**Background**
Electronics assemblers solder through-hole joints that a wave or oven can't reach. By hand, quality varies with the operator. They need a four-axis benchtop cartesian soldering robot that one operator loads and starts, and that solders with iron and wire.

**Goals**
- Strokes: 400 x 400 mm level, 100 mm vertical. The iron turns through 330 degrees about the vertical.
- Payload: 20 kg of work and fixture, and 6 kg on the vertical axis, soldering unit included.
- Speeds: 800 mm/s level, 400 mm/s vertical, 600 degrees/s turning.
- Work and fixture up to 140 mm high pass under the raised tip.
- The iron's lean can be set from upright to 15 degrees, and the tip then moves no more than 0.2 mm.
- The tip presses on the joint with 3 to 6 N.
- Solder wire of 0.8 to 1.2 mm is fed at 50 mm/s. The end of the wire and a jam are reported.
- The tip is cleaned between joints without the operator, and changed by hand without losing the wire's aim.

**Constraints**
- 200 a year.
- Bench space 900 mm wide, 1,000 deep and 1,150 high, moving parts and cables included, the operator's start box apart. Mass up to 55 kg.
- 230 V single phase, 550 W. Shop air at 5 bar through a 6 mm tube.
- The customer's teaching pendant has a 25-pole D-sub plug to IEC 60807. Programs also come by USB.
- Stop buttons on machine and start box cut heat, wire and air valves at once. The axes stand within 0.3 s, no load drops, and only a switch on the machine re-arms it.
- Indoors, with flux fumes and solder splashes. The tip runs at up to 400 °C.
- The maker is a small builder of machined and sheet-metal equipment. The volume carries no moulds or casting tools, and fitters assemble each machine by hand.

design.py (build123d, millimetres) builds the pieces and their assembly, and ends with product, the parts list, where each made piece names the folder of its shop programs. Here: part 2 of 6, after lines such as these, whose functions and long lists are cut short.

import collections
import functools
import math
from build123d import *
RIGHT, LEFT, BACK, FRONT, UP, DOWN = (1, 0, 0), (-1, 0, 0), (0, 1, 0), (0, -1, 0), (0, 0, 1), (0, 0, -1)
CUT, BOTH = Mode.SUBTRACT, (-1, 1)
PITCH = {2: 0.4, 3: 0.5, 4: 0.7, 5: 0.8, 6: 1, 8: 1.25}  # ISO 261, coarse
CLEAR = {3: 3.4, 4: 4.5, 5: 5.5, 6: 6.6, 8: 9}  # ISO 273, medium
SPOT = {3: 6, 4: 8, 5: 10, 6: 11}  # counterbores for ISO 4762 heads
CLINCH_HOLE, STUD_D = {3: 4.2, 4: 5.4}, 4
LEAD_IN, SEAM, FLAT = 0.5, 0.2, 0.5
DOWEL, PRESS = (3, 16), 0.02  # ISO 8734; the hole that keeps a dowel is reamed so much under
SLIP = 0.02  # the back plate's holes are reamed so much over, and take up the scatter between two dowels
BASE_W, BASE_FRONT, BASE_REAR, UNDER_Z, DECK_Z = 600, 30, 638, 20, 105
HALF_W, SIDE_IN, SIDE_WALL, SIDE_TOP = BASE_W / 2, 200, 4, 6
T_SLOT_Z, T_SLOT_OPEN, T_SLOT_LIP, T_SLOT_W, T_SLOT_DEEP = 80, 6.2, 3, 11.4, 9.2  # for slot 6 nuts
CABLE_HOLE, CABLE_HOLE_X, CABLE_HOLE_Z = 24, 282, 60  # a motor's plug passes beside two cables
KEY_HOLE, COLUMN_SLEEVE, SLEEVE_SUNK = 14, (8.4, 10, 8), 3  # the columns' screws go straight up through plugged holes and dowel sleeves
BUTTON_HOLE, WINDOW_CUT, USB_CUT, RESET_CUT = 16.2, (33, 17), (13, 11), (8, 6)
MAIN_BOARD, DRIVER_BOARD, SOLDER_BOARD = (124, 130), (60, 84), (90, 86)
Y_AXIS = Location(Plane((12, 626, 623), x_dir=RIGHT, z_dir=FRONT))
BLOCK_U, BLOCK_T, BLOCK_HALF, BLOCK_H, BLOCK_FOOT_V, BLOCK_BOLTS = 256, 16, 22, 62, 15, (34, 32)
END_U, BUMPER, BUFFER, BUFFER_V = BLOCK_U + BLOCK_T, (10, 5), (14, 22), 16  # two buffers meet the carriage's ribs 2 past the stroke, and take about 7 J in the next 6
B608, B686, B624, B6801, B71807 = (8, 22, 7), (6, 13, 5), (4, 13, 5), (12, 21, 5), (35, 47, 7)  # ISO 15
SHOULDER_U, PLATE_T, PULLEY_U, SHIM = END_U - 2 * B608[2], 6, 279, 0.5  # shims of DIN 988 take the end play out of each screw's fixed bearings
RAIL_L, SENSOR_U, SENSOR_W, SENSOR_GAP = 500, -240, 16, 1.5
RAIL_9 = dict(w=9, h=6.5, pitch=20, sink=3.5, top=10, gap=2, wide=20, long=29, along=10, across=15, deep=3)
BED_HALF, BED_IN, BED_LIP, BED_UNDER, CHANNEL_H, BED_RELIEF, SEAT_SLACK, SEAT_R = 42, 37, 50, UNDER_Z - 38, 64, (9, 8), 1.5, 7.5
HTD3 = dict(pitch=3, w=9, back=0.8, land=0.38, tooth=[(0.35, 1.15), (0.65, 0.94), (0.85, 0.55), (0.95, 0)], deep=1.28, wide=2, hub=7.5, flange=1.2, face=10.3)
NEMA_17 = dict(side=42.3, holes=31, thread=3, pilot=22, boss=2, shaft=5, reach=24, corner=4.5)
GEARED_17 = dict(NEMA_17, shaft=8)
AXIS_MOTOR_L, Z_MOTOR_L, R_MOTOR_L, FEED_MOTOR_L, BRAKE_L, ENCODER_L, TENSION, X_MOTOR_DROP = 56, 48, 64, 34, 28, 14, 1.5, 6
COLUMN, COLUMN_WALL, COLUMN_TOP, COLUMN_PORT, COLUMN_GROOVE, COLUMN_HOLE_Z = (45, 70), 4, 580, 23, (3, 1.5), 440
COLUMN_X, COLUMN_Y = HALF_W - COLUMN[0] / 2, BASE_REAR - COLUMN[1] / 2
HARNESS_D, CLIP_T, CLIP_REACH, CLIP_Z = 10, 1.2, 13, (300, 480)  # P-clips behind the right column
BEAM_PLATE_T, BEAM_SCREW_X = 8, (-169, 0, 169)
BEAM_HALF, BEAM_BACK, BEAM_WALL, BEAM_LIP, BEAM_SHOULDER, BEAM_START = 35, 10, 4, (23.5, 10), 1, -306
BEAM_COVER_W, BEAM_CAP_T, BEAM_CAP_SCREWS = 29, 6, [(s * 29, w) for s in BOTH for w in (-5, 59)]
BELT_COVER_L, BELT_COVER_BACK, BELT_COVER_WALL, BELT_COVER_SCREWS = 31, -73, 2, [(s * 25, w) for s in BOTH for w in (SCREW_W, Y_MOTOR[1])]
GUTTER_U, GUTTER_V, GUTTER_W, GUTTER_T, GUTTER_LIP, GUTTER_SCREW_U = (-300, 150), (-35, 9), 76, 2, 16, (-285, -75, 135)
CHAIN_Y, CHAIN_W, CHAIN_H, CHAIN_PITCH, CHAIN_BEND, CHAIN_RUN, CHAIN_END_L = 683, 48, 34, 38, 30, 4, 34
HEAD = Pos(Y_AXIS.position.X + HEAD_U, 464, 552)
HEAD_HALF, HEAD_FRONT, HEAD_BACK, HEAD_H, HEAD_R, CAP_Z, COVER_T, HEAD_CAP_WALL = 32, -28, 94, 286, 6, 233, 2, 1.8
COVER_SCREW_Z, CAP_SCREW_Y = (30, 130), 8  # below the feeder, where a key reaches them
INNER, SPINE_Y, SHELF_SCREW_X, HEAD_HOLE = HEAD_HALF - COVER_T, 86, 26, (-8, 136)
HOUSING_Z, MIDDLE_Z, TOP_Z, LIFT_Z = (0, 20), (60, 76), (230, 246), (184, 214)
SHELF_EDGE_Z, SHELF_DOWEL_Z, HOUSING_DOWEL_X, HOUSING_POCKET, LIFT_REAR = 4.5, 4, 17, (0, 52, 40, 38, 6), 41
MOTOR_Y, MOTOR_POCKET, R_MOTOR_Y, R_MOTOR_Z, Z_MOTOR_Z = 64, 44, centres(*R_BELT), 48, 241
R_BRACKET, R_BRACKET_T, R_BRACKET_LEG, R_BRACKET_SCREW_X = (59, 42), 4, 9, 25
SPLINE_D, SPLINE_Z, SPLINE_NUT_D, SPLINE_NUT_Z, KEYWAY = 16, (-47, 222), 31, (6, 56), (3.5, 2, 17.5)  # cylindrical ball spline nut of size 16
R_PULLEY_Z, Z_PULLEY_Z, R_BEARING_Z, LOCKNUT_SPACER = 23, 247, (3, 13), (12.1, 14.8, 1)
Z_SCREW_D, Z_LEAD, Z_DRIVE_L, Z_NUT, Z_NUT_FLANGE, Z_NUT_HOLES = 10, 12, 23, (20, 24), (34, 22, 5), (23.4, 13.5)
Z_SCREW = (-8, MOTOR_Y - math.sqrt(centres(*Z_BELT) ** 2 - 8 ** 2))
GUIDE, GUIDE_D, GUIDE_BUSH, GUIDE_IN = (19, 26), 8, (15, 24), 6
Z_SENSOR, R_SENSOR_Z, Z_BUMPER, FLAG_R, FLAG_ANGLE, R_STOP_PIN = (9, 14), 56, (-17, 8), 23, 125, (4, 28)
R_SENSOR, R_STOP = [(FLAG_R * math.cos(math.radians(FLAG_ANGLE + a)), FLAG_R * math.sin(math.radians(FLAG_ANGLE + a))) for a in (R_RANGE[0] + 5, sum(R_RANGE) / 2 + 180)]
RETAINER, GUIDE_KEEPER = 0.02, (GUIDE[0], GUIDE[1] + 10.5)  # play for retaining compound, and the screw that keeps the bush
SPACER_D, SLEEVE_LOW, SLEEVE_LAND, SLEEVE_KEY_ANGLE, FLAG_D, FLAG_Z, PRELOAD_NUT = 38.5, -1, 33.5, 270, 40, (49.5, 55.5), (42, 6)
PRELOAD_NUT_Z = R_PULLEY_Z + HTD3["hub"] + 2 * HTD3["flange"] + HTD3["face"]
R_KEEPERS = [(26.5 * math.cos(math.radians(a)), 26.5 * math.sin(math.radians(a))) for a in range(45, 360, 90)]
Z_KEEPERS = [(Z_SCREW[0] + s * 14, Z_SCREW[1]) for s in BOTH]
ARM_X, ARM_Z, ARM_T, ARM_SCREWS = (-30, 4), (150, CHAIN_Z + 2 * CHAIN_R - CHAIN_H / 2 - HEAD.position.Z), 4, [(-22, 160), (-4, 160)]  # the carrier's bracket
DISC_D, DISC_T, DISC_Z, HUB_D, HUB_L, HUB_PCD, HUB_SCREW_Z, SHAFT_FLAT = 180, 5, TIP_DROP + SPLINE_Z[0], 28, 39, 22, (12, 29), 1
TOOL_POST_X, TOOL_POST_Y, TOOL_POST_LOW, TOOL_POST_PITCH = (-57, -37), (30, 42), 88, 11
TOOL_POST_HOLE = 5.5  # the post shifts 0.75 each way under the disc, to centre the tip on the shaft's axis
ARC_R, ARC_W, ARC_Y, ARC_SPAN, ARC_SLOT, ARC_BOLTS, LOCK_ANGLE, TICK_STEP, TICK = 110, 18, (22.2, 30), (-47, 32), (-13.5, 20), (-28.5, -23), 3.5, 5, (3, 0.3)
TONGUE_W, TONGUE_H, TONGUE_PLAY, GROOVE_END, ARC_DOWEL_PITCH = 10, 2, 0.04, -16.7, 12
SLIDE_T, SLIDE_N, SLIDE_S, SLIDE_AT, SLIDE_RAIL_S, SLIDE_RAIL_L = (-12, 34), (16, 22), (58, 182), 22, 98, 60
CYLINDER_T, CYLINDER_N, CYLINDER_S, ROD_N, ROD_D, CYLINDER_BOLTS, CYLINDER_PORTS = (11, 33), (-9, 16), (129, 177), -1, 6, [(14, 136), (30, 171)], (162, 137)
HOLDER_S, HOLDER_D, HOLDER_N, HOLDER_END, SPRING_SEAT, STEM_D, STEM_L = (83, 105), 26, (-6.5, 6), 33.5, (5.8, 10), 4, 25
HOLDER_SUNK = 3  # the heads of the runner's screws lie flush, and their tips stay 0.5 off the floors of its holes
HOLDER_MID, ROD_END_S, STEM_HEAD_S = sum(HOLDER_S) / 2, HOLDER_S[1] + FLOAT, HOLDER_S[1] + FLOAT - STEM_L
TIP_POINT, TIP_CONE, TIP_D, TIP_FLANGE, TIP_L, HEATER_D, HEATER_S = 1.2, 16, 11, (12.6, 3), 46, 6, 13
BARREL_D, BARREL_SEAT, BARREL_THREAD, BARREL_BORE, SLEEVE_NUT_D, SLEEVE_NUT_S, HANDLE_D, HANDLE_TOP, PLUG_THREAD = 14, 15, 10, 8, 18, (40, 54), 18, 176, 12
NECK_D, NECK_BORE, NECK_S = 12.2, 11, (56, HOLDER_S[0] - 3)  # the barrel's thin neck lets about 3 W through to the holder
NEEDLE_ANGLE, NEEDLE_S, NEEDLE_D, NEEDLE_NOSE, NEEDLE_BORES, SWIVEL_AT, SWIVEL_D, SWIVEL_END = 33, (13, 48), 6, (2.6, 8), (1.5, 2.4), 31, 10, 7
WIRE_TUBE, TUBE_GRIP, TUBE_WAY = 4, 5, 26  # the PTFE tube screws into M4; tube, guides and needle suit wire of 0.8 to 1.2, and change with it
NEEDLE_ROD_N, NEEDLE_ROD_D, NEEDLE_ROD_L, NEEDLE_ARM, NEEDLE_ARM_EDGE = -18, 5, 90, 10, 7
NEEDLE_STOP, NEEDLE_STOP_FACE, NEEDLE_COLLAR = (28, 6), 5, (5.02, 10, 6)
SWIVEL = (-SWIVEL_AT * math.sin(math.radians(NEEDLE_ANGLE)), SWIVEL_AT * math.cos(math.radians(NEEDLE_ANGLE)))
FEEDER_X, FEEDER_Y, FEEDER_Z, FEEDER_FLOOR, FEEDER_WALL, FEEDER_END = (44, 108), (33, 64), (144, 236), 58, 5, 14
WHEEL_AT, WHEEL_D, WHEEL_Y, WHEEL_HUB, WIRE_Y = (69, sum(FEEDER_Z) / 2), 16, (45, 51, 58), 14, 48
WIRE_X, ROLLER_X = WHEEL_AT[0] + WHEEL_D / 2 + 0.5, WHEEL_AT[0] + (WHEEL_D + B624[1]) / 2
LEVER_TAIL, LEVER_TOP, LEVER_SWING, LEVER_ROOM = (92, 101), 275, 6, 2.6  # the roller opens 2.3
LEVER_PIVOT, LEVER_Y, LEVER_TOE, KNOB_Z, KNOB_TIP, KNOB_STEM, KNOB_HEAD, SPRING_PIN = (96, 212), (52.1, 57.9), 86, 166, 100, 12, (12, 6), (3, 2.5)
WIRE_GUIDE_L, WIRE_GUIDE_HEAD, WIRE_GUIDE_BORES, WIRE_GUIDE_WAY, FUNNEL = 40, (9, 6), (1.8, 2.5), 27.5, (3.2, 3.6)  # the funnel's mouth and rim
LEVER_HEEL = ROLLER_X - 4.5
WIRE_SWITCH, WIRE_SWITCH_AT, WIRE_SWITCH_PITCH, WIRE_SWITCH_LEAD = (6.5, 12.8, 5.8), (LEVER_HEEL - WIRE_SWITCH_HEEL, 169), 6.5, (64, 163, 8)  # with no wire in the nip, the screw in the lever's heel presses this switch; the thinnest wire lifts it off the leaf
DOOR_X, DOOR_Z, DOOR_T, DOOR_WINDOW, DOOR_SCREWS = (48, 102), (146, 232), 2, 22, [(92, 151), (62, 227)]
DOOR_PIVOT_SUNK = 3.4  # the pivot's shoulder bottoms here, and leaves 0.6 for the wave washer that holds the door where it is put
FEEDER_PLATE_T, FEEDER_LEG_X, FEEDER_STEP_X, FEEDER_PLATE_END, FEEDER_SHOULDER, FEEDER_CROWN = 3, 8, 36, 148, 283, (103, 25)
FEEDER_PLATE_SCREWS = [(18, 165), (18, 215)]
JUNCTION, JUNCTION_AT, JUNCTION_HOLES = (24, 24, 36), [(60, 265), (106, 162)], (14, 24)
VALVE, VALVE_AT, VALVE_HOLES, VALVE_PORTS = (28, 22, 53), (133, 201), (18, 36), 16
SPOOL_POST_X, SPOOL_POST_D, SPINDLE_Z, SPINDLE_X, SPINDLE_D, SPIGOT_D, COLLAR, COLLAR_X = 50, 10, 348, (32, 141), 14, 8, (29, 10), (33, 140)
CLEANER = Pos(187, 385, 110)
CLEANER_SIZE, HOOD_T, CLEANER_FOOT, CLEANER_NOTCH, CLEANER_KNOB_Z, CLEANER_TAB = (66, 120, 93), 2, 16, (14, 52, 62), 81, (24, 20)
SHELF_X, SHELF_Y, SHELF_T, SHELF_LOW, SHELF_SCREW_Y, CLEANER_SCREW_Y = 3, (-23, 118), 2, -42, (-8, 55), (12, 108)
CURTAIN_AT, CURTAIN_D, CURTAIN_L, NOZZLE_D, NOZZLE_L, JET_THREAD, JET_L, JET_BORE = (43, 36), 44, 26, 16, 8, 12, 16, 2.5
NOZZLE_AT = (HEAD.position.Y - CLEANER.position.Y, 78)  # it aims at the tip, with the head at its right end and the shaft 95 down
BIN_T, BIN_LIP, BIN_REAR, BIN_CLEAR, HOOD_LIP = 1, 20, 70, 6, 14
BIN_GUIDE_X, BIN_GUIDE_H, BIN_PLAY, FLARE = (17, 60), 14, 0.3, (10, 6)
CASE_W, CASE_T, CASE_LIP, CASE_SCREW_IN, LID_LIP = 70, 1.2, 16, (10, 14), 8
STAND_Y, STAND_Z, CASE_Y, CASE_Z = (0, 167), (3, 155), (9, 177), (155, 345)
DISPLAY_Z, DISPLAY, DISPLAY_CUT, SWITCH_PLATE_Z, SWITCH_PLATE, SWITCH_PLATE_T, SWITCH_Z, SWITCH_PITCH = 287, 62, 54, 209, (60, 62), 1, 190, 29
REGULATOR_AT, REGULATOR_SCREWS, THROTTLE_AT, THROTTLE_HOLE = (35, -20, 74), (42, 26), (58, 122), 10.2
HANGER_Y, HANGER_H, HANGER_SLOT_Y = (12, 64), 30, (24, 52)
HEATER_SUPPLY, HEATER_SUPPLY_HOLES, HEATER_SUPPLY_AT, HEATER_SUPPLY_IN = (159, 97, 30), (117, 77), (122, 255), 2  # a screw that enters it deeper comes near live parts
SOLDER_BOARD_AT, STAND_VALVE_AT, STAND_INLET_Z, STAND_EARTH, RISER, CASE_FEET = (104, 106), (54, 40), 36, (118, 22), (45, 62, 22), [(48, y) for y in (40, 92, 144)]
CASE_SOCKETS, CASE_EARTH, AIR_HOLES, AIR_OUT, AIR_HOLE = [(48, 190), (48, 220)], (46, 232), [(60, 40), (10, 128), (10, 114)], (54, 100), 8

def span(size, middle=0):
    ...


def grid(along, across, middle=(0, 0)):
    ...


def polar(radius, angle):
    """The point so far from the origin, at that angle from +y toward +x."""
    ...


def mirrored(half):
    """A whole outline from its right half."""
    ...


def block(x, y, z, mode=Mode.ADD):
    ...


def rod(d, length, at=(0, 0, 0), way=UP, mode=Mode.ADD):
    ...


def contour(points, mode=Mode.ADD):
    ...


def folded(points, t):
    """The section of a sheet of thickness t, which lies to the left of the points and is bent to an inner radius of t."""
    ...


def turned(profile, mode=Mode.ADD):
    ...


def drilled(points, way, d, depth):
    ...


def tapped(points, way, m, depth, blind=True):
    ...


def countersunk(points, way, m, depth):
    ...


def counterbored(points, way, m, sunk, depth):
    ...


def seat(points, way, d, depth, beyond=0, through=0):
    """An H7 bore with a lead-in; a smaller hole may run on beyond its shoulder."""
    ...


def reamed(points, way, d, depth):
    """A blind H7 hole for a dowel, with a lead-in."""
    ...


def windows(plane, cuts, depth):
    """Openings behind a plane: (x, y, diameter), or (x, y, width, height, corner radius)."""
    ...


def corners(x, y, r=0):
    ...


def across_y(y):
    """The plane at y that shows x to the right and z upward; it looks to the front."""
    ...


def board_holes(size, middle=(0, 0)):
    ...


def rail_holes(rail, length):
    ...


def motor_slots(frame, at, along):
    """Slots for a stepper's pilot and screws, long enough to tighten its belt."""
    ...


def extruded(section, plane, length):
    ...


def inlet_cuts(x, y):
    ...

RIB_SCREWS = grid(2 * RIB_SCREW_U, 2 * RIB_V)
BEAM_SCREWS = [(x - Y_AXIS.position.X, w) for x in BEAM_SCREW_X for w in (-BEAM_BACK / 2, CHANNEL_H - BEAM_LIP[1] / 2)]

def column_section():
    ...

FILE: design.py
def make_left_column():
    with BuildPart() as column:
        extruded(column_section(), Plane.XY, COLUMN_TOP - DECK_Z)
        reamed([(0, s * COLUMN_PORT, 0) for s in BOTH], UP, COLUMN_SLEEVE[1], COLUMN_SLEEVE[2] - SLEEVE_SUNK + 0.5)
        tapped([(0, s * COLUMN_PORT, 0) for s in BOTH], UP, 8, 27, blind=False)
        tapped([(0, s * COLUMN_PORT, COLUMN_TOP - DECK_Z) for s in BOTH], DOWN, 8, 22, blind=False)
    return column.part


def make_right_column():
    with BuildPart() as column:
        add(make_left_column())
        drilled([(-COLUMN[0] / 2, 0, COLUMN_HOLE_Z)], RIGHT, CABLE_HOLE, COLUMN_WALL)
        tapped([(-CLIP_REACH, COLUMN[1] / 2, z - DECK_Z) for z in CLIP_Z], FRONT, 4, COLUMN_WALL, blind=False)
    return column.part


COLUMN_SCREWS = grid(2 * COLUMN_X, 2 * COLUMN_PORT, (0, COLUMN_Y))
BEAM_PLATE_SCREWS = [(u + Y_AXIS.position.X, Y_AXIS.position.Y - w) for u, w in BEAM_SCREWS]


def make_beam_plate():
    with BuildPart() as plate:
        block(span(BASE_W), (Y_AXIS.position.Y - CHANNEL_H, BASE_REAR), (0, BEAM_PLATE_T))
        countersunk([(*p, BEAM_PLATE_T) for p in COLUMN_SCREWS], DOWN, 8, BEAM_PLATE_T)
        drilled([(*p, 0) for p in BEAM_PLATE_SCREWS], UP, CLEAR[4], BEAM_PLATE_T)
    return plate.part


def make_beam_cover():
    with BuildPart() as cover:
        block((BEAM_START + SEAM, END_U - SEAM), span(BEAM_COVER_W), (BLOCK_H, CHANNEL_H))
        drilled([(s * (BLOCK_U + BLOCK_T / 2), 0, CHANNEL_H) for s in BOTH], DOWN, CLEAR[3], CHANNEL_H - BLOCK_H)
    return cover.part


def make_beam_cap():
    with BuildPart() as cap:
        with BuildSketch():
            contour(corners(span(2 * BEAM_HALF), (-BEAM_BACK, CHANNEL_H), 1))
        extrude(amount=BEAM_CAP_T)
        drilled([(*p, 0) for p in BEAM_CAP_SCREWS], UP, CLEAR[4], BEAM_CAP_T)
    return cap.part


def make_belt_cover():
    """Drawn as (v, w), open at z = 0."""
    wall = BELT_COVER_WALL
    with BuildPart() as cover:
        with BuildSketch():
            contour(corners(span(2 * BEAM_HALF), (BELT_COVER_BACK, CHANNEL_H), 2))
        extrude(amount=BELT_COVER_L)
        fillet(cover.faces().sort_by(Axis.Z)[-1].edges(), 1.5)
        block(span(2 * (BEAM_HALF - wall)), (BELT_COVER_BACK + wall, CHANNEL_H - wall), (0, BELT_COVER_L - wall), CUT)
        for p in BELT_COVER_SCREWS:
            rod(7, BELT_COVER_L - PLATE_T - 1, (*p, PLATE_T))
        drilled([(*p, BELT_COVER_L) for p in BELT_COVER_SCREWS], DOWN, CLEAR[3], BELT_COVER_L)
    return cover.part


CHAIN_X, CHAIN_END_HOLES = HEAD.position.X + ARM_X[0], [(CHAIN_END_L - 8, s * 7) for s in BOTH]


def make_carrier_gutter():
    low, high = GUTTER_V
    with BuildPart() as gutter:
        with BuildSketch(Plane.YZ.offset(GUTTER_U[0])):
            folded([(high, -BEAM_BACK), (low, -BEAM_BACK), (low, -BEAM_BACK - GUTTER_W), (low + GUTTER_LIP, -BEAM_BACK - GUTTER_W)], GUTTER_T)
        extrude(amount=GUTTER_U[1] - GUTTER_U[0])
        windows(Plane.XY.offset(-BEAM_BACK), [*[(u, 0, CLEAR[4]) for u in GUTTER_SCREW_U], (SENSOR_U, 0, 12)], GUTTER_T)
        drilled([(CHAIN_X + u - Y_AXIS.position.X, low, Y_AXIS.position.Y - CHAIN_Y + w) for u, w in CHAIN_END_HOLES], BACK, CLINCH_HOLE[4], GUTTER_T)
    return gutter.part


# ---------------------------------------------------------------- Head

SHELF_SCREWS = {z: [(s * SHELF_SCREW_X, at) for at in (z[1] - SHELF_EDGE_Z, z[0] + SHELF_EDGE_Z)[:rows] for s in BOTH] for z, rows in ((HOUSING_Z, 2), (MIDDLE_Z, 1), (TOP_Z, 1))}
SHELF_DOWELS = {HOUSING_Z: [(s * HOUSING_DOWEL_X, sum(HOUSING_Z) / 2) for s in BOTH], **{z: [(s * SHELF_SCREW_X, z[0] + SHELF_DOWEL_Z) for s in BOTH] for z in (MIDDLE_Z, TOP_Z)}}
R_BRACKET_SCREWS, R_MOTOR_SCREWS = [(s * R_BRACKET_SCREW_X, R_MOTOR_Y) for s in BOTH], grid(GEARED_17["holes"], GEARED_17["holes"], (0, R_MOTOR_Y))
HEAD_SCREWS = [(u, Y_AXIS.position.Z + v - HEAD.position.Z) for u, v in RIB_SCREWS]
COVER_SCREW_Y = (SPINE_Y + HEAD_BACK) / 2
Z_NUT_SCREWS = grid(*Z_NUT_HOLES, Z_SCREW)


def make_back_plate():
    t = HEAD_BACK - SPINE_Y
    with BuildPart() as plate:
        block(span(2 * INNER), (SPINE_Y, HEAD_BACK), (0, TOP_Z[1]))
        seat([(x, HEAD_BACK, z) for pair in SHELF_DOWELS.values() for x, z in pair], FRONT, DOWEL[0] + SLIP, t)
        drilled([(x, HEAD_BACK, z) for row in (HEAD_SCREWS, *SHELF_SCREWS.values()) for x, z in row], FRONT, CLEAR[4], t)
        drilled([(HEAD_HOLE[0], HEAD_BACK, HEAD_HOLE[1])], FRONT, CABLE_HOLE, t)
        tapped([(x, HEAD_BACK, z) for x, z in FEEDER_PLATE_SCREWS + ARM_SCREWS], FRONT, 4, t, blind=False)
        for s in BOTH:
            tapped([(s * INNER, COVER_SCREW_Y, z) for z in COVER_SCREW_Z], (-s, 0, 0), 3, 5)
    return plate.part


def shelf(z):
    """A plate across the head, dowelled and screwed to the back plate."""
    front, r = HEAD_FRONT + COVER_T + SEAM, HEAD_R - COVER_T
    with BuildSketch(Plane.XY.offset(z[0])) as sketch:
        contour([(-INNER + 0.1, front, r), (INNER - 0.1, front, r), (INNER - 0.1, SPINE_Y), (-INNER + 0.1, SPINE_Y)])
    extrude(sketch.sketch, amount=z[1] - z[0])
    tapped([(x, SPINE_Y, at) for x, at in SHELF_SCREWS[z]], FRONT, 4, 10)
    reamed([(x, SPINE_Y, at) for x, at in SHELF_DOWELS[z]], FRONT, DOWEL[0] - PRESS, DOWEL[1] / 2 + 1)


def motor_recess(z, front):
    half = MOTOR_POCKET / 2
    with BuildSketch(Plane.XY.offset(z[0])) as sketch:
        contour([(-half, front, 4.5), (half, front, 4.5), (half, SPINE_Y), (-half, SPINE_Y)])
    extrude(sketch.sketch, amount=z[1] - z[0], mode=CUT)


def make_spline_housing():
    top = HOUSING_Z[1]
    with BuildPart() as housing:
        shelf(HOUSING_Z)
        seat([(0, 0, top)], DOWN, B71807[1], top - R_BEARING_Z[0], B71807[1] - 3, top)
        tapped([(*p, top) for p in R_KEEPERS], DOWN, 3, 7)
        drilled([(*p, top) for p in R_BRACKET_SCREWS], DOWN, 4 + TENSION, top)  # the belt is tightened from under the head
        windows(Plane.XY.offset(top), [HOUSING_POCKET], top - 4)
    return housing.part


def make_turn_motor_bracket():
    """It bridges the belt, and slides on the spline housing to tighten it."""
    (wide, long), low, under = R_BRACKET, HOUSING_Z[1], R_MOTOR_Z - R_BRACKET_T
    with BuildPart() as bracket:
        block(span(wide), span(long, R_MOTOR_Y), (low, R_MOTOR_Z))
        block(span(wide - 2 * R_BRACKET_LEG), span(long, R_MOTOR_Y), (low, under), CUT)
        seat([(0, R_MOTOR_Y, R_MOTOR_Z)], DOWN, GEARED_17["pilot"], R_BRACKET_T)
        countersunk([(*p, under) for p in R_MOTOR_SCREWS], UP, 3, R_BRACKET_T)
        tapped([(*p, low) for p in R_BRACKET_SCREWS], UP, 4, 12)
    return bracket.part


def make_middle_plate():
    low, top = MIDDLE_Z
    with BuildPart() as plate:
        shelf(MIDDLE_Z)
        motor_recess(MIDDLE_Z, LIFT_REAR)
        drilled([(0, 0, top)], DOWN, SPLINE_D + 2, top - low)
        seat([(*Z_SCREW, top)], DOWN, B686[1], B686[2] + SHIM, 10, top - low)  # the screw's foot floats
        seat([(*R_STOP, top)], DOWN, R_STOP_PIN[0] - PRESS, top - low)
        seat([(*GUIDE, top)], DOWN, GUIDE_D, GUIDE_IN, 6, top - low)
        tapped([(*R_SENSOR, top)], DOWN, 5, top - low, blind=False)
        tapped([(*Z_BUMPER, top)], DOWN, 4, top - low, blind=False)
    return plate.part


def make_top_plate():
    low, top = TOP_Z
    with BuildPart() as plate:
        shelf(TOP_Z)
        motor_recess((low, Z_MOTOR_Z), MOTOR_Y - MOTOR_POCKET / 2)
        windows(Plane.XY.offset(top), motor_slots(NEMA_17, (0, MOTOR_Y), 1), top - Z_MOTOR_Z)
        seat([(*Z_SCREW, top)], DOWN, B608[1], 2 * B608[2] + SHIM, B608[1] - 4, top - low)
        seat([(*GUIDE, low)], UP, GUIDE_D, GUIDE_IN + 1, 6, top - low)
        tapped([(*p, top) for p in Z_KEEPERS], DOWN, 3, 7)
        tapped([(*Z_SENSOR, top)], DOWN, 5, top - low, blind=False)
        tapped([(0, 0, top)], DOWN, 4, top - low, blind=False)
        drilled([(INNER - 7, 0, top)], DOWN, 8, top - low)  # the sensor's cable
        for s in BOTH:
            tapped([(s * (INNER - 0.1), CAP_SCREW_Y, sum(TOP_Z) / 2)], (-s, 0, 0), 3, 5)
    return plate.part


def make_lift_block():
    low, top = LIFT_Z
    with BuildPart() as lift:
        with BuildSketch(Plane.XY.offset(low)):
            contour([(-15, -15, 8), (14, -15, 8), (14, 12, 6), (INNER - 1, 16, 4), (INNER - 1, LIFT_REAR, 4), (-26, LIFT_REAR, 4), (-26, 4, 8)])
        extrude(amount=top - low)
        seat([(0, 0, top)], DOWN, B6801[1] + RETAINER, 2 * B6801[2], SPLINE_D + 2.5, top - low)
        seat([(*Z_SCREW, top)], DOWN, Z_NUT[0], top - low)
        seat([(*GUIDE, top)], DOWN, *GUIDE_BUSH, GUIDE_D + 4, top - low)
        tapped([(*p, top) for p in (*Z_NUT_SCREWS, GUIDE_KEEPER)], DOWN, 3, 8)
    return lift.part


def make_spline_sleeve():
    """It carries the spline nut in the bearings. The pulley's set screw passes along x into the nut's keyway; M35 x 1 above the pulley."""
    d, (floor, top), flange, start, end = B71807[0], SPLINE_NUT_Z, R_BEARING_Z[0], PRELOAD_NUT_Z, FLAG_Z[0]
    flag = Vector(1, 0, 0).rotate(Axis.Z, FLAG_ANGLE - SLEEVE_KEY_ANGLE)
    with BuildPart() as sleeve:
        turned([(SPLINE_D + 2, SLEEVE_LOW), (SPACER_D - 1, SLEEVE_LOW), (SPACER_D, SLEEVE_LOW + 0.5), (SPACER_D, flange), (d, flange), (d, start - 1.5), (SLEEVE_LAND, start - 1.5), (SLEEVE_LAND, start), (d, start), (d, end - 0.75),
                (SLEEVE_LAND, end), (SLEEVE_LAND, top), (SPLINE_NUT_D + 0.6, top), (SPLINE_NUT_D, top - 0.3), (SPLINE_NUT_D, floor), (SPLINE_D + 2, floor)])
        drilled([(d / 2, 0, R_PULLEY_Z + HTD3["hub"] / 2)], LEFT, CLEAR[3], 3)
        drilled([(flag.X * SLEEVE_LAND / 2, flag.Y * SLEEVE_LAND / 2, sum(FLAG_Z) / 2)], tuple(-flag), 3.1, 3)
    return sleeve.part


def make_bearing_spacer():
    """It parts the outer rings of the back-to-back pair, and is faced to the length of the spacer between the inner ones."""
    bore, d, length = B71807[1] - 3.6, B71807[1] - 0.1, R_BEARING_Z[1] - R_BEARING_Z[0] - B71807[2]
    with BuildPart() as spacer:
        turned([(bore, 0), (d, 0), (d, length), (bore, length)])
    return spacer.part


def make_spline_spacer():
    bore, length = B71807[0] + 0.1, R_PULLEY_Z - HOUSING_Z[1]
    with BuildPart() as spacer:
        turned([(bore, 0), (SPACER_D, 0), (SPACER_D, length), (bore, length)])
    return spacer.part


def make_preload_nut():
    """M35 x 1, with holes for a hook spanner. It draws pulley, spacers and inner rings solid, before the pulley's set screw is tightened."""
    d, length = PRELOAD_NUT
    with BuildPart() as ring_nut:
        turned([(B71807[0], 0), (d - 1, 0), (d, 0.5), (d, length - 0.5), (d - 1, length), (B71807[0], length)])
        for s in BOTH:
            drilled([(s * d / 2, 0, length / 2)], (-s, 0, 0), 3, 2)
    return ring_nut.part


def make_home_collar():
    """Its screw passes through the sleeve. The head is the flag that the sensor sees at one end of the range, and the lug that meets the stop pin about 3 degrees past either end."""
    bore, (low, top) = SLEEVE_LAND + 0.05, FLAG_Z
    with BuildPart() as collar:
        turned([(bore, low), (FLAG_D, low), (FLAG_D, top), (bore + 0.6, top), (bore, top - 0.3)])
        tapped([(FLAG_D / 2, 0, sum(FLAG_Z) / 2)], LEFT, 3, (FLAG_D - bore) / 2 + 0.5, blind=False)
    return collar.part


def head_cover_section():
    return mirrored([(HEAD_HALF, HEAD_FRONT, HEAD_R), (HEAD_HALF, HEAD_BACK), (INNER, HEAD_BACK), (INNER, HEAD_FRONT + COVER_T, HEAD_R - COVER_T)]), []


def make_head_cover():
    with BuildPart() as cover:
        extruded(head_cover_section(), Plane.XY, CAP_Z)
        for s in BOTH:
            drilled([(s * HEAD_HALF, COVER_SCREW_Y, z) for z in COVER_SCREW_Z], (-s, 0, 0), CLEAR[3], COVER_T)
    return cover.part


def make_head_cap():
    wall = HEAD_CAP_WALL
    with BuildPart() as cap:
        with BuildSketch(Plane.XY.offset(CAP_Z + SEAM)):
            contour([(-HEAD_HALF, HEAD_FRONT, HEAD_R), (HEAD_HALF, HEAD_FRONT, HEAD_R), (HEAD_HALF, HEAD_BACK, 2), (-HEAD_HALF, HEAD_BACK, 2)])
        extrude(amount=HEAD_H - CAP_Z - SEAM)
        fillet(cap.faces().sort_by(Axis.Z)[-1].edges(), 1.5)
        with BuildSketch(Plane.XY.offset(CAP_Z)):
            contour([(wall - HEAD_HALF, HEAD_FRONT + wall, HEAD_R - wall), (HEAD_HALF - wall, HEAD_FRONT + wall, HEAD_R - wall), (HEAD_HALF - wall, HEAD_BACK - wall), (wall - HEAD_HALF, HEAD_BACK - wall)])
        extrude(amount=HEAD_H - CAP_Z - wall, mode=CUT)
        block(span(2 * (HEAD_HALF - wall)), (SPINE_Y, HEAD_BACK), (CAP_Z, TOP_Z[1]), CUT)  # it sits on the back plate
        drilled([(-HEAD_HALF, CAP_SCREW_Y, sum(TOP_Z) / 2)], RIGHT, CLEAR[3], 2 * HEAD_HALF)
    return cap.part


CHAIN_ARM_Y = CHAIN_Y - HEAD.position.Y


def make_carrier_arm():
    with BuildPart() as arm:
        with BuildSketch(Plane.YZ.offset(ARM_X[0])):
            folded([(CHAIN_ARM_Y + CHAIN_W / 2, ARM_Z[1]), (HEAD_BACK, ARM_Z[1]), (HEAD_BACK, ARM_Z[0])], ARM_T)
        extrude(amount=ARM_X[1] - ARM_X[0])
        drilled([(x, HEAD_BACK, z) for x, z in ARM_SCREWS], BACK, CLEAR[4], ARM_T)
        tapped([(ARM_X[0] + x, CHAIN_ARM_Y + y, ARM_Z[1]) for x, y in CHAIN_END_HOLES], DOWN, 4, ARM_T, blind=False)
    return arm.part


# ---------------------------------------------------------------- Iron unit

HUB_SCREWS = [polar(HUB_PCD / 2, a) for a in (0, 120, 240)]
TOOL_POST_SCREWS = [(sum(TOOL_POST_X) / 2 + s * TOOL_POST_PITCH / 2, sum(TOOL_POST_Y) / 2) for s in BOTH]
LOCK_SCREWS = [polar(ARC_R, s * LOCK_ANGLE) for s in BOTH]
ARC_SCREWS, ARC_DOWELS = [polar(ARC_R, a) for a in ARC_BOLTS], [polar(r, sum(ARC_BOLTS) / 2) for r in span(ARC_DOWEL_PITCH, ARC_R)]
HOLDER_SCREWS = grid(RAIL_9["across"], RAIL_9["along"], (SLIDE_AT, HOLDER_MID))
TILTS = (ARC_SLOT[0] + LOCK_ANGLE, ARC_SLOT[1] - LOCK_ANGLE)
TICKS = [tilt + math.degrees(math.asin(SLIDE_T[0] / (ARC_R + ARC_W / 2))) for tilt in range(round(TILTS[0]), round(TILTS[1]), TICK_STEP)]  # read at the slide base's left edge


def make_hub():
    bore = SPLINE_D + 0.02
    with BuildPart() as hub:
        turned([(bore, 0), (HUB_D - 1, 0), (HUB_D, 0.5), (HUB_D, HUB_L - 1), (HUB_D - 2, HUB_L), (bore + 1, HUB_L), (bore, HUB_L - 0.5)])
        tapped([(*p, 0) for p in HUB_SCREWS], UP, 3, 8)
        tapped([(-HUB_D / 2, 0, z) for z in HUB_SCREW_Z], RIGHT, 5, HUB_D / 2, blind=False)
    return hub.part


def make_cable_disc():
    with BuildPart() as disc:
        rod(DISC_D, DISC_T, way=DOWN)
        countersunk([(0, 0, -DISC_T)], UP, 5, DISC_T)
        countersunk([(*p, -DISC_T) for p in HUB_SCREWS], UP, 3, DISC_T)
        drilled([(*p, 0) for p in TOOL_POST_SCREWS], DOWN, TOOL_POST_HOLE, DISC_T)
    return disc.part


def make_tool_post():
    with BuildPart() as post:
        block(TOOL_POST_X, TOOL_POST_Y, (TOOL_POST_LOW, DISC_Z - DISC_T))
        tapped([(*p, DISC_Z - DISC_T) for p in TOOL_POST_SCREWS], DOWN, 4, 12)
        tapped([(x, TOOL_POST_Y[0], z) for x, z in ARC_SCREWS], BACK, 4, TOOL_POST_Y[1] - TOOL_POST_Y[0], blind=False)
        seat([(x, TOOL_POST_Y[0], z) for x, z in ARC_DOWELS], BACK, DOWEL[0] - PRESS, TOOL_POST_Y[1] - TOOL_POST_Y[0])
    return post.part

def make_arc_bracket():
    """An arc about the tip. The slide base's tongue runs in its groove, so that tilting the iron leaves the tip within 0.1 of its place."""
    def arc(radius, angles):
        return Edge.make_three_point_arc(*[polar(radius, a) for a in (angles[0], sum(angles) / 2, angles[1])])

    inner, outer, (length, deep) = ARC_R - ARC_W / 2, ARC_R + ARC_W / 2, TICK
    with BuildPart() as bracket:
        with BuildSketch(across_y(ARC_Y[1])) as sketch:
            add(Face(Wire([arc(inner, ARC_SPAN), arc(outer, ARC_SPAN), *[Edge.make_line(polar(inner, a), polar(outer, a)) for a in ARC_SPAN]])))
            fillet(sketch.vertices(), 3)
            SlotArc(arc(ARC_R, ARC_SLOT), CLEAR[4], mode=CUT)
        extrude(amount=ARC_Y[1] - ARC_Y[0], dir=FRONT)
        with BuildSketch(across_y(SLIDE_N[1] + TONGUE_H)):
            SlotArc(arc(ARC_R, (GROOVE_END, ARC_SPAN[1] + 5)), TONGUE_W + TONGUE_PLAY)
        extrude(amount=TONGUE_H, dir=FRONT, mode=CUT)
        countersunk([(x, ARC_Y[0], z) for x, z in ARC_SCREWS], BACK, 4, ARC_Y[1] - ARC_Y[0])
        seat([(x, ARC_Y[0], z) for x, z in ARC_DOWELS], BACK, DOWEL[0], ARC_Y[1] - ARC_Y[0])
        for angle in TICKS:
            with BuildSketch(Plane(Rot(0, angle, 0) * Pos(0, ARC_Y[0], outer - length))):
                contour([(-deep, 0), (deep, 0), (0, deep)])
            extrude(amount=length + 1, mode=CUT)
    return bracket.part


def make_slide_base():
    t = SLIDE_N[1] - SLIDE_N[0]
    with BuildPart() as base:
        with BuildSketch(across_y(SLIDE_N[1])):
            contour(corners(SLIDE_T, SLIDE_S, 2))
        extrude(amount=t)
        with BuildSketch(across_y(SLIDE_N[1])):
            Circle(ARC_R + TONGUE_W / 2)
            Circle(ARC_R - TONGUE_W / 2, mode=CUT)
            contour(corners(SLIDE_T, SLIDE_S), Mode.INTERSECT)
        extrude(amount=TONGUE_H, dir=BACK)
        tapped([(x, SLIDE_N[0], s) for x, s in LOCK_SCREWS], BACK, 4, t + TONGUE_H, blind=False)
        tapped([(x, SLIDE_N[0], s) for x, s in CYLINDER_BOLTS] + [(SLIDE_AT, SLIDE_N[0], SLIDE_RAIL_S + s) for s in rail_holes(RAIL_9, SLIDE_RAIL_L)], BACK, 3, t, blind=False)
    return base.part


def make_iron_holder():
    (low, top), (front, back), r, ear = HOLDER_S, HOLDER_N, HOLDER_D / 2 - 1.5, NEEDLE_ROD_N - NEEDLE_ARM_EDGE
    with BuildPart() as holder:
        with BuildSketch(Plane.XY.offset(low)):
            contour([(-r, r, 10), (r - 2.5, r, 2.5), (r - 2.5, back, 2.6), (HOLDER_END, back, 1), (HOLDER_END, front, 1), (r - 2, front, 3.5), (5, ear, 3), (-5, ear, 3), (-r, front, 8)])
        extrude(amount=top - low)
        seat([(0, 0, low)], UP, BARREL_SEAT, top - low)
        tapped([(-r, 0, HOLDER_MID)], RIGHT, 3, r - BARREL_SEAT / 2 + 0.5, blind=False)  # its screw pins the barrel
        drilled([(SLIDE_AT, ROD_N, top)], DOWN, STEM_D + 0.3, top - low)
        drilled([(SLIDE_AT, ROD_N, top)], DOWN, *SPRING_SEAT)
        drilled([(SLIDE_AT, ROD_N, low)], UP, SPOT[4], STEM_HEAD_S - low)
        seat([(0, NEEDLE_ROD_N, top)], DOWN, NEEDLE_ROD_D, top - low)
        counterbored([(x, front - 3, s) for x, s in HOLDER_SCREWS], BACK, 3, HOLDER_SUNK + 3, back - front + 3)
        tapped([(0, ear, HOLDER_MID)], BACK, 3, NEEDLE_ARM_EDGE - 1, blind=False)
    return holder.part


def make_sleeve_nut():
    (low, top), lip = SLEEVE_NUT_S, TIP_L - TIP_FLANGE[1]
    with BuildPart() as nut:
        turned([(TIP_D + 0.3, low), (SLEEVE_NUT_D - 3, low), (SLEEVE_NUT_D, low + 3), (SLEEVE_NUT_D, top - 0.5), (SLEEVE_NUT_D - 1, top), (BARREL_D, top), (BARREL_D, lip + 2), (BARREL_D - 1, lip + 2), (BARREL_D - 1, lip), (TIP_D + 0.3, lip)])  # M14 x 1; knurled
    return nut.part


def make_barrel():
    (low, top), (start, end), seat_d = HOLDER_S, NECK_S, BARREL_SEAT - 0.04
    with BuildPart() as barrel:
        turned([(NECK_BORE, TIP_L), (BARREL_D - 1.4, TIP_L), (BARREL_D, TIP_L + 0.7), (BARREL_D, start), (NECK_D, start), (NECK_D, end), (HANDLE_D, end), (HANDLE_D, low), (seat_d, low), (seat_d, top - 1.5), (seat_d - 1, top - 1), (BARREL_D - 1.4, top - 1),
                (BARREL_D - 1.4, top + 0.5), (BARREL_D, top + 0.5), (BARREL_D, top + BARREL_THREAD - 2.7), (BARREL_D - 1.4, top + BARREL_THREAD - 2), (BARREL_BORE, top + BARREL_THREAD - 2),
                (BARREL_BORE, end + 0.9), (NECK_BORE, end)])  # M14 x 1 at both ends
        drilled([(-BARREL_SEAT / 2, 0, HOLDER_MID)], RIGHT, 3.1, (BARREL_SEAT - BARREL_BORE) / 2 + 0.5)
    return barrel.part


def make_handle():
    low, core = HOLDER_S[1], PLUG_THREAD - 1
    with BuildPart() as handle:
        turned([(BARREL_D, low), (HANDLE_D - 0.4, low), (HANDLE_D, low + 0.2), (HANDLE_D, HANDLE_TOP - 0.5), (HANDLE_D - 1, HANDLE_TOP), (PLUG_THREAD, HANDLE_TOP), (PLUG_THREAD, HANDLE_TOP - BARREL_THREAD),
                (core, HANDLE_TOP - BARREL_THREAD), (core, low + 16), (BARREL_D - 1, low + 15.4), (BARREL_D - 1, low + BARREL_THREAD), (BARREL_D, low + BARREL_THREAD)])  # M14 x 1 below, M12 x 1 above
    return handle.part


def make_needle_stop():
    """It tops the needle's rod. One end of its face lies on the handle while the needle aims at the tip, the other when it is swung away for a change of tip."""
    length, height = NEEDLE_STOP
    with BuildPart() as stop:
        with BuildSketch():
            contour(corners(span(length), (-NEEDLE_ARM_EDGE, NEEDLE_STOP_FACE), 1.5))
        extrude(amount=height)
        seat([(0, 0, 0)], UP, NEEDLE_ROD_D, height)
        tapped([(0, -NEEDLE_ARM_EDGE, height / 2)], BACK, 3, NEEDLE_ARM_EDGE - 1, blind=False)
    return stop.part


def make_needle_arm():
    n, s = span(NEEDLE_ARM, NEEDLE_ROD_N), span(NEEDLE_ARM, SWIVEL[1])
    with BuildPart() as arm:
        block((SWIVEL[0] - NEEDLE_ARM_EDGE, NEEDLE_ARM_EDGE), n, s)
        seat([(0, NEEDLE_ROD_N, s[1])], DOWN, NEEDLE_ROD_D, NEEDLE_ARM)
        seat([(SWIVEL[0], n[1], SWIVEL[1])], FRONT, NEEDLE_ROD_D, NEEDLE_ARM)
        tapped([(NEEDLE_ARM_EDGE, NEEDLE_ROD_N, SWIVEL[1])], LEFT, 3, NEEDLE_ARM_EDGE - 1, blind=False)
        tapped([(SWIVEL[0] - NEEDLE_ARM_EDGE, NEEDLE_ROD_N, SWIVEL[1])], RIGHT, 3, NEEDLE_ARM_EDGE - 1, blind=False)
    return arm.part


def make_needle_swivel():
    """Along z, which runs to the rear; the needle crosses it along y at z = 0."""
    (low, neck), stem = span(NEEDLE_ARM, NEEDLE_ROD_N), NEEDLE_ROD_D - 0.04
    with BuildPart() as swivel:
        turned([(0, low), (stem - 0.6, low), (stem, low + 0.3), (stem, neck), (SWIVEL_D, neck), (SWIVEL_D, SWIVEL_END - 0.5), (SWIVEL_D - 1, SWIVEL_END), (0, SWIVEL_END)])
        drilled([(0, SWIVEL_D / 2, 0)], FRONT, NEEDLE_D + 0.1, SWIVEL_D)
        tapped([(0, 0, SWIVEL_END)], DOWN, 3, SWIVEL_END, blind=False)
    return swivel.part


def tube_socket(top, way, wire, length=TUBE_WAY):
    """The bore from a tapped mouth for the wire's tube, narrowing to the wire's own hole."""
    core, floor = WIRE_TUBE - PITCH[WIRE_TUBE], top - TUBE_GRIP - 2
    return [(WIRE_TUBE, top), (WIRE_TUBE, top - TUBE_GRIP), (core, top - TUBE_GRIP), (core, floor), (way, floor - 0.3 * (core - way)), (way, top - length), (wire, top - length - 0.3 * (way - wire))]


def make_needle():
    (point, end), (nose, length), (wire, way) = NEEDLE_S, NEEDLE_NOSE, NEEDLE_BORES
    with BuildPart() as needle:
        turned([(wire, point), (nose, point), (nose, point + length - 2), (NEEDLE_D, point + length + 3), (NEEDLE_D, end - 0.3), (NEEDLE_D - 0.6, end), *tube_socket(end, way, wire)])
    return needle.part


# ---------------------------------------------------------------- Wire feeder

FEED_MOTOR_SCREWS = grid(NEMA_17["holes"], NEMA_17["holes"], WHEEL_AT)
FEEDER_REAR = FEEDER_Y[1] + FEEDER_PLATE_T
JUNCTION_SCREWS = [(x + s * JUNCTION_HOLES[0] / 2, z - s * JUNCTION_HOLES[1] / 2) for x, z in JUNCTION_AT for s in BOTH]
LEVER_MID = sum(LEVER_Y) / 2
WIRE_SWITCH_SCREWS = [(WIRE_SWITCH_AT[0], z) for z in span(WIRE_SWITCH_PITCH, WIRE_SWITCH_AT[1])]


def valve_screws(at):
    return [(at[0] + s * VALVE_HOLES[0] / 2, at[1] + s * VALVE_HOLES[1] / 2) for s in BOTH]


def make_feeder_bracket():
    (low, top), (crown, r), t = FEEDER_Z, FEEDER_CROWN, FEEDER_PLATE_T
    with BuildPart() as bracket:
        with BuildSketch(Plane.XY.offset(low)):
            folded([(FEEDER_LEG_X, HEAD_BACK), (FEEDER_STEP_X, HEAD_BACK), (FEEDER_STEP_X, FEEDER_Y[1]), (FEEDER_X[1], FEEDER_Y[1])], t)
        extrude(amount=top - low)
        with BuildSketch(across_y(FEEDER_REAR)):
            contour([(FEEDER_X[0] + 2, low), (crown + 18, low, 3), (crown + 18, low + 30, 3), (FEEDER_PLATE_END, low + 30, 3), (FEEDER_PLATE_END, top, 3), (crown + r, top + 10, 10), (crown + r, FEEDER_SHOULDER + 19, r - 7),
                     (crown - r, FEEDER_SHOULDER + 19, r - 9), (crown - r, FEEDER_SHOULDER, 2), (FEEDER_X[0] + 2, FEEDER_SHOULDER, 3)])
        extrude(amount=t)
        windows(across_y(HEAD_BACK), [(*p, CLEAR[4]) for p in FEEDER_PLATE_SCREWS], t)
        windows(across_y(FEEDER_Y[1]), [(*WHEEL_AT, NEMA_17["pilot"] + 0.3), WIRE_SWITCH_LEAD, *[(*p, CLEAR[3]) for p in FEED_MOTOR_SCREWS]], t)
        tapped([(x, FEEDER_Y[1], z) for x, z in JUNCTION_SCREWS + valve_screws(VALVE_AT)], BACK, 3, t, blind=False)
    return bracket.part


def make_feeder_body():
    (left, right), (front, back), (low, top) = FEEDER_X, FEEDER_Y, FEEDER_Z
    x0, x1, z0, z1, notch = left + FEEDER_WALL, right - FEEDER_WALL, low + FEEDER_END, top - FEEDER_END, LEVER_TAIL[0] - LEVER_ROOM
    with BuildPart() as body:
        block(FEEDER_X, FEEDER_Y, FEEDER_Z)
        with BuildSketch(across_y(front)):
            contour([(x0, z0, 4.5), (x1, z0, 4.5), (x1, top), (notch, top), (notch, z1), (x0, z1, 4.5)])
        extrude(amount=front - FEEDER_FLOOR, mode=CUT)
        drilled([(WHEEL_AT[0], FEEDER_FLOOR, WHEEL_AT[1])], BACK, WHEEL_D + 2, back - FEEDER_FLOOR)
        countersunk([(x, FEEDER_FLOOR, z) for x, z in FEED_MOTOR_SCREWS], BACK, 3, back - FEEDER_FLOOR)
        drilled([(x, back, z) for x, z in JUNCTION_SCREWS if x < right and z < top], FRONT, 4, 1.5)  # room for a screw's tip
        tapped([(LEVER_PIVOT[0], back, LEVER_PIVOT[1])], FRONT, 3, back - FEEDER_FLOOR, blind=False)
        tapped([(x, back, z) for x, z in WIRE_SWITCH_SCREWS], FRONT, 2, back - FEEDER_FLOOR, blind=False)
        drilled([(WIRE_SWITCH_LEAD[0], back, WIRE_SWITCH_LEAD[1])], FRONT, WIRE_SWITCH_LEAD[2] + 1, back - FEEDER_FLOOR)
        drilled([(DOOR_SCREWS[1][0], front, DOOR_SCREWS[1][1])], BACK, STEM_D + 0.1, DOOR_PIVOT_SUNK)
        for (x, z), sunk in zip(DOOR_SCREWS, (0, DOOR_PIVOT_SUNK)):
            tapped([(x, front, z)], BACK, 3, 7 + sunk)
        tapped([(SPOOL_POST_X, WIRE_Y, top)], DOWN, 6, 10.5)
        tapped([(WIRE_X, WIRE_Y, top)], DOWN, 6, FEEDER_END, blind=False)
        tapped([(WIRE_X, WIRE_Y, low)], UP, 6, FEEDER_END, blind=False)
        tapped([(right, LEVER_MID, KNOB_Z)], LEFT, 5, FEEDER_WALL, blind=False)
    return body.part


def make_feed_wheel():
    """Along z, which runs to the rear; the rim is knurled."""
    (front, rim, back), bore = WHEEL_Y, NEMA_17["shaft"] + 0.02
    with BuildPart() as wheel:
        turned([(bore, front), (WHEEL_D - 1, front), (WHEEL_D, front + 0.5), (WHEEL_D, rim), (WHEEL_HUB, rim), (WHEEL_HUB, back), (bore + 0.6, back), (bore, back - 0.3)])
        tapped([(WHEEL_HUB / 2, 0, (rim + back) / 2)], LEFT, 3, WHEEL_HUB / 2, blind=False)
    return wheel.part


def make_feeder_lever():
    (t0, t1), (front, back), z, heel = LEVER_TAIL, LEVER_Y, WHEEL_AT[1], LEVER_HEEL
    with BuildPart() as lever:
        with BuildSketch(across_y(back)):
            contour([(heel, KNOB_Z - 5, 2), (LEVER_TOE, KNOB_Z - 5, 2), (LEVER_TOE, KNOB_Z + 7, 4), (t1, z + 12, 10), (t1, LEVER_TOP, 2), (t0, LEVER_TOP, 2), (t0, LEVER_PIVOT[1] - 4, 6), (heel, z + 4, 4)])
        extrude(amount=back - front)
        seat([(LEVER_PIVOT[0], front, LEVER_PIVOT[1])], BACK, STEM_D, back - front)
        tapped([(ROLLER_X, front, z)], BACK, 4, back - front, blind=False)
        tapped([(LEVER_TOE, LEVER_MID, KNOB_Z)], LEFT, 3, LEVER_TOE - heel, blind=False)
    return lever.part


def make_force_knob():
    """Along z from the spring's seat; M5."""
    (pin, reach), (d, length) = SPRING_PIN, KNOB_HEAD
    with BuildPart() as knob:
        turned([(0, -reach), (pin, -reach), (pin, 0), (5, 0), (5, KNOB_STEM - 1.5), (3.8, KNOB_STEM - 1.5), (3.8, KNOB_STEM), (d - 1, KNOB_STEM), (d, KNOB_STEM + 0.5), (d, KNOB_STEM + length - 0.5), (d - 1, KNOB_STEM + length), (0, KNOB_STEM + length)])
    return knob.part


def make_wire_guide():
    """Its knurled head bears on z = 0; M6. A funnel of 60 degrees catches the wire that comes from the nip."""
    (d, head), (wire, way), tip = WIRE_GUIDE_HEAD, WIRE_GUIDE_BORES, -WIRE_GUIDE_L
    with BuildPart() as guide:
        turned([(wire, tip + (FUNNEL[0] - wire) / 2 / math.tan(math.radians(30))), (FUNNEL[0], tip), (FUNNEL[1], tip), (4.6, tip + 7), (4.6, -13), (6, -12.3), (6, -2), (4.6, -2), (4.6, 0), (d, 0), (d, head - 0.5), (d - 1, head), *tube_socket(head, way, wire, WIRE_GUIDE_WAY)])
    return guide.part


def make_feeder_door():
    with BuildPart() as door:
        with BuildSketch(across_y(FEEDER_Y[0])):
            contour(corners(DOOR_X, DOOR_Z, 2))
        extrude(amount=DOOR_T)
        windows(across_y(FEEDER_Y[0] - DOOR_T), [(*WHEEL_AT, DOOR_WINDOW), (*DOOR_SCREWS[0], CLEAR[3]), (*DOOR_SCREWS[1], STEM_D + 0.3)], DOOR_T)
    return door.part


def make_spool_post():
    """It stands on z = 0; M6 below."""
    top, spigot = SPINDLE_Z - SPINDLE_D / 2 - FEEDER_Z[1], SPIGOT_D - 0.04
    with BuildPart() as post:
        turned([(0, -9), (4.8, -9), (6, -8.4), (6, -1.5), (4.6, -1.5), (4.6, 0), (SPOOL_POST_D, 0), (SPOOL_POST_D, top), (spigot, top), (spigot, top + SPINDLE_D - 1.5), (spigot - 1, top + SPINDLE_D - 1), (0, top + SPINDLE_D - 1)])
    return post.part


def make_spool_spindle():
    """Along z, which runs to the right; the post enters along x."""
    (left, right), d = SPINDLE_X, SPINDLE_D
    with BuildPart() as spindle:
        turned([(0, left), (d - 1, left), (d, left + 0.5), (d, right - 0.5), (d - 1, right), (0, right)])
        drilled([(SPINDLE_D / 2, 0, SPOOL_POST_X)], LEFT, SPIGOT_D, SPINDLE_D)
        tapped([(0, 0, left)], UP, 5, SPOOL_POST_X - left, blind=False)
    return spindle.part


def make_spool_collar():
    """It keeps the spool on the spindle."""
    d, length = COLLAR
    with BuildPart() as collar:
        turned([(SPINDLE_D + 0.1, 0), (d - 2, 0), (d, 1), (d, length - 3), (SPINDLE_D + 6, length), (SPINDLE_D + 0.1, length)])
        tapped([(d / 2, 0, 4)], LEFT, 4, d / 2, blind=False)
    return collar.part


# ---------------------------------------------------------------- Tip cleaner

CLEANER_SCREWS = [(CLEANER_SIZE[0] + CLEANER_FOOT - 6, y) for y in CLEANER_SCREW_Y]
SHELF_EDGE, SHELF_SLOT_Z = HALF_W - CLEANER.position.X, T_SLOT_Z - CLEANER.position.Z


def strip(plane, points, t, length):
    """A folded strip, from the plane along its normal."""
    with BuildSketch(plane) as sketch:
        folded(points, t)
    extrude(sketch.sketch, amount=length)


def flare(x, y, z):
    """A wing on the left of the wall that begins at x, bent to the rear to lead the bin in."""
    strip(Plane.XY.offset(z[0]), [(x - HOOD_T - FLARE[0], y + FLARE[1]), (x - HOOD_T, y), (x + FLARE[0], y)], HOOD_T, z[1] - z[0])


def make_cleaner_shelf():
    """Its rear flange guides the bin."""
    t, guide, (left, right) = SHELF_T, CLEANER_SIZE[1] + BIN_PLAY, BIN_GUIDE_X
    with BuildPart() as plate:
        strip(across_y(SHELF_Y[1]), [(SHELF_X, -t), (SHELF_EDGE, -t), (SHELF_EDGE, SHELF_LOW)], t, SHELF_Y[1] - SHELF_Y[0])
        strip(Plane.YZ.offset(left), [(0, -t), (guide + t, -t), (guide + t, BIN_GUIDE_H)], t, right - left)
        flare(left, guide, (2 * t, BIN_GUIDE_H))
        windows(Plane.XY, [(*p, CLINCH_HOLE[3]) for p in CLEANER_SCREWS], t)
        windows(Plane.YZ.offset(SHELF_EDGE + t), [(y, SHELF_SLOT_Z, CLEAR[5]) for y in SHELF_SCREW_Y], t)
    return plate.part


def make_cleaner_hood():
    (w, depth, h), t, (x0, x1, y0), (wide, drop), lip = CLEANER_SIZE, HOOD_T, CLEANER_NOTCH, CLEANER_TAB, BIN_T + 0.5 + HOOD_T
    with BuildPart() as hood:
        strip(across_y(depth), [(lip, h - HOOD_LIP), (lip, h - t), (w - t, h - t), (w - t, 0), (w + CLEANER_FOOT, 0)], t, depth - BIN_T - 2 * t)
        strip(Plane.YZ.offset((w - wide) / 2), [(BIN_T + t, h - drop), (BIN_T + t, h - t), (y0, h - t)], t, wide)
        flare((w - wide) / 2, BIN_T, (h - drop, h - 3 * t))
        windows(Plane.XY.offset(h), [((x0 + x1) / 2, depth, x1 - x0, 2 * (depth - y0), 2)], t)
        windows(Plane.XY.offset(t), [(*p, CLEAR[3]) for p in CLEANER_SCREWS], t)
        windows(Plane.YZ.offset(w), [(*p, JET_THREAD + 0.3) for p in (CURTAIN_AT, NOZZLE_AT)], t)
        windows(across_y(BIN_T), [(w / 2, CLEANER_KNOB_Z, CLINCH_HOLE[3])], t)
    return hood.part


def make_cleaner_bin():
    """It slides out to the left; its right end rises like a sledge's, and climbs from the deck onto the shelf."""
    (w, depth, h), t = CLEANER_SIZE, BIN_T
    right = w - HOOD_T - 0.5
    with BuildPart() as pan:
        strip(Plane.YZ.offset(2 * t), [(0, h), (0, 0), (depth, 0), (depth, BIN_REAR)], t, right - BIN_LIP - 4 * t)
        strip(across_y(depth - 2 * t), [(0, h), (0, 0), (right - BIN_LIP, 0), (right, BIN_LIP)], t, depth - 4 * t)
        block((0, w), (0, t), (BIN_CLEAR, h))
        block((2 * t, right), (depth - t, depth), (BIN_CLEAR, BIN_REAR))
        windows(across_y(0), [(w / 2, CLEANER_KNOB_Z, CLEAR[3])], t)
    return pan.part


def jet(d, length):
    """Its shoulder bears on z = 0; M12 x 1 through the wall, and M5 for the air."""
    turned([(0, -JET_L), (JET_BORE + 2, -JET_L), (JET_THREAD - 1.4, 6.7 - JET_L), (JET_THREAD, 7.4 - JET_L), (JET_THREAD, -1.5), (JET_THREAD - 1.4, -1.5), (JET_THREAD - 1.4, 0), (d - 1, 0), (d, 0.5), (d, length - 1), (d - 2, length), (0, length)])
    tapped([(0, 0, length)], DOWN, 5, 6)
    drilled([(0, 0, -JET_L)], UP, JET_BORE, min(JET_L + length, 10 * JET_BORE - 1))


def make_curtain_jet():
    with BuildPart() as part:
        jet(CURTAIN_D, CURTAIN_L)
        drilled([(0, 0, CURTAIN_L)], DOWN, 4.2, CURTAIN_L - 4)
    return part.part


def make_tip_jet():
    with BuildPart() as part:
        jet(NOZZLE_D, NOZZLE_L)
    return part.part


# ---------------------------------------------------------------- Soldering controller

HEATER_SUPPLY_SCREWS = grid(HEATER_SUPPLY_HOLES[1], HEATER_SUPPLY_HOLES[0], HEATER_SUPPLY_AT)
STAND_VALVE_SCREWS = [(STAND_VALVE_AT[0] - b, STAND_VALVE_AT[1] + a) for a, b in valve_screws((0, 0))]
SWITCHES = [(CASE_W / 2 + s * SWITCH_PITCH / 2, SWITCH_Z) for s in BOTH]
REGULATOR_HOLES = [(REGULATOR_AT[0] + s * REGULATOR_SCREWS[0] / 2, REGULATOR_AT[2] + REGULATOR_SCREWS[1]) for s in BOTH]


def lid_screws(y, z):
    return grid(y[1] - y[0] - 2 * CASE_SCREW_IN[0], z[1] - z[0] - 2 * CASE_SCREW_IN[1], (sum(y) / 2, sum(z) / 2))


def chassis(y, z, roof):
    """The left wall with front, rear, floor and perhaps a roof folded from it; front and rear end in lips for the lid."""
    t, w = CASE_T, CASE_W - CASE_T
    strip(Plane.XY.offset(z[0] + 2 * t), [(w, y[1] - CASE_LIP), (w, y[1]), (0, y[1]), (0, y[0]), (w, y[0]), (w, y[0] + CASE_LIP)], t, z[1] - z[0] - 4 * t)
    strip(across_y(y[1] - 2 * t), [*([(w - SEAM, z[1]), (0, z[1])] if roof else [(0, z[1] - 2 * t)]), (0, z[0]), (w - SEAM, z[0])], t, y[1] - y[0] - 4 * t)
    windows(Plane.YZ.offset(w), [(*p, CLINCH_HOLE[3]) for p in lid_screws(y, z)], t)


def make_stand():
    t = CASE_T
    with BuildPart() as stand:
        chassis(STAND_Y, STAND_Z, roof=True)
        windows(Plane.YZ.offset(t), [*[(y, T_SLOT_Z, CLEAR[5]) for y in HANGER_SLOT_Y], *[(*p, CLINCH_HOLE[3]) for p in board_holes(SOLDER_BOARD, SOLDER_BOARD_AT) + STAND_VALVE_SCREWS], (*STAND_EARTH, STUD_D)], t)
        windows(across_y(STAND_Y[0]), [*[(*p, CLINCH_HOLE[3]) for p in REGULATOR_HOLES], (*THROTTLE_AT, THROTTLE_HOLE), *[(*p, AIR_HOLE) for p in AIR_HOLES]], t)
        windows(across_y(STAND_Y[1] - t), [*inlet_cuts(CASE_W / 2, STAND_INLET_Z), (*AIR_OUT, AIR_HOLE)], t)
        windows(Plane.XY.offset(STAND_Z[1]), [RISER, *[(*p, CLINCH_HOLE[4]) for p in CASE_FEET]], t)
    return stand.part


def make_stand_lid():
    with BuildPart() as lid:
        block((CASE_W - CASE_T, CASE_W), STAND_Y, STAND_Z)
        windows(Plane.YZ.offset(CASE_W), [(*p, CLEAR[3]) for p in lid_screws(STAND_Y, STAND_Z)], CASE_T)
    return lid.part


def make_controller_case():
    t = CASE_T
    with BuildPart() as case:
        chassis(CASE_Y, CASE_Z, roof=False)
        windows(Plane.YZ.offset(t), [*[(*p, CLEAR[3]) for p in HEATER_SUPPLY_SCREWS], (*CASE_EARTH, STUD_D)], t)
        windows(across_y(CASE_Y[0]), [(CASE_W / 2, DISPLAY_Z, DISPLAY_CUT, DISPLAY_CUT, 1), *[(*p, BUTTON_HOLE) for p in SWITCHES]], t)
        windows(across_y(CASE_Y[1] - t), [(*p, BUTTON_HOLE) for p in CASE_SOCKETS], t)
        windows(Plane.XY.offset(CASE_Z[0] + t), [(*RISER[:2], RISER[2] + 4), *[(*p, CLEAR[4]) for p in CASE_FEET]], t)
    return case.part
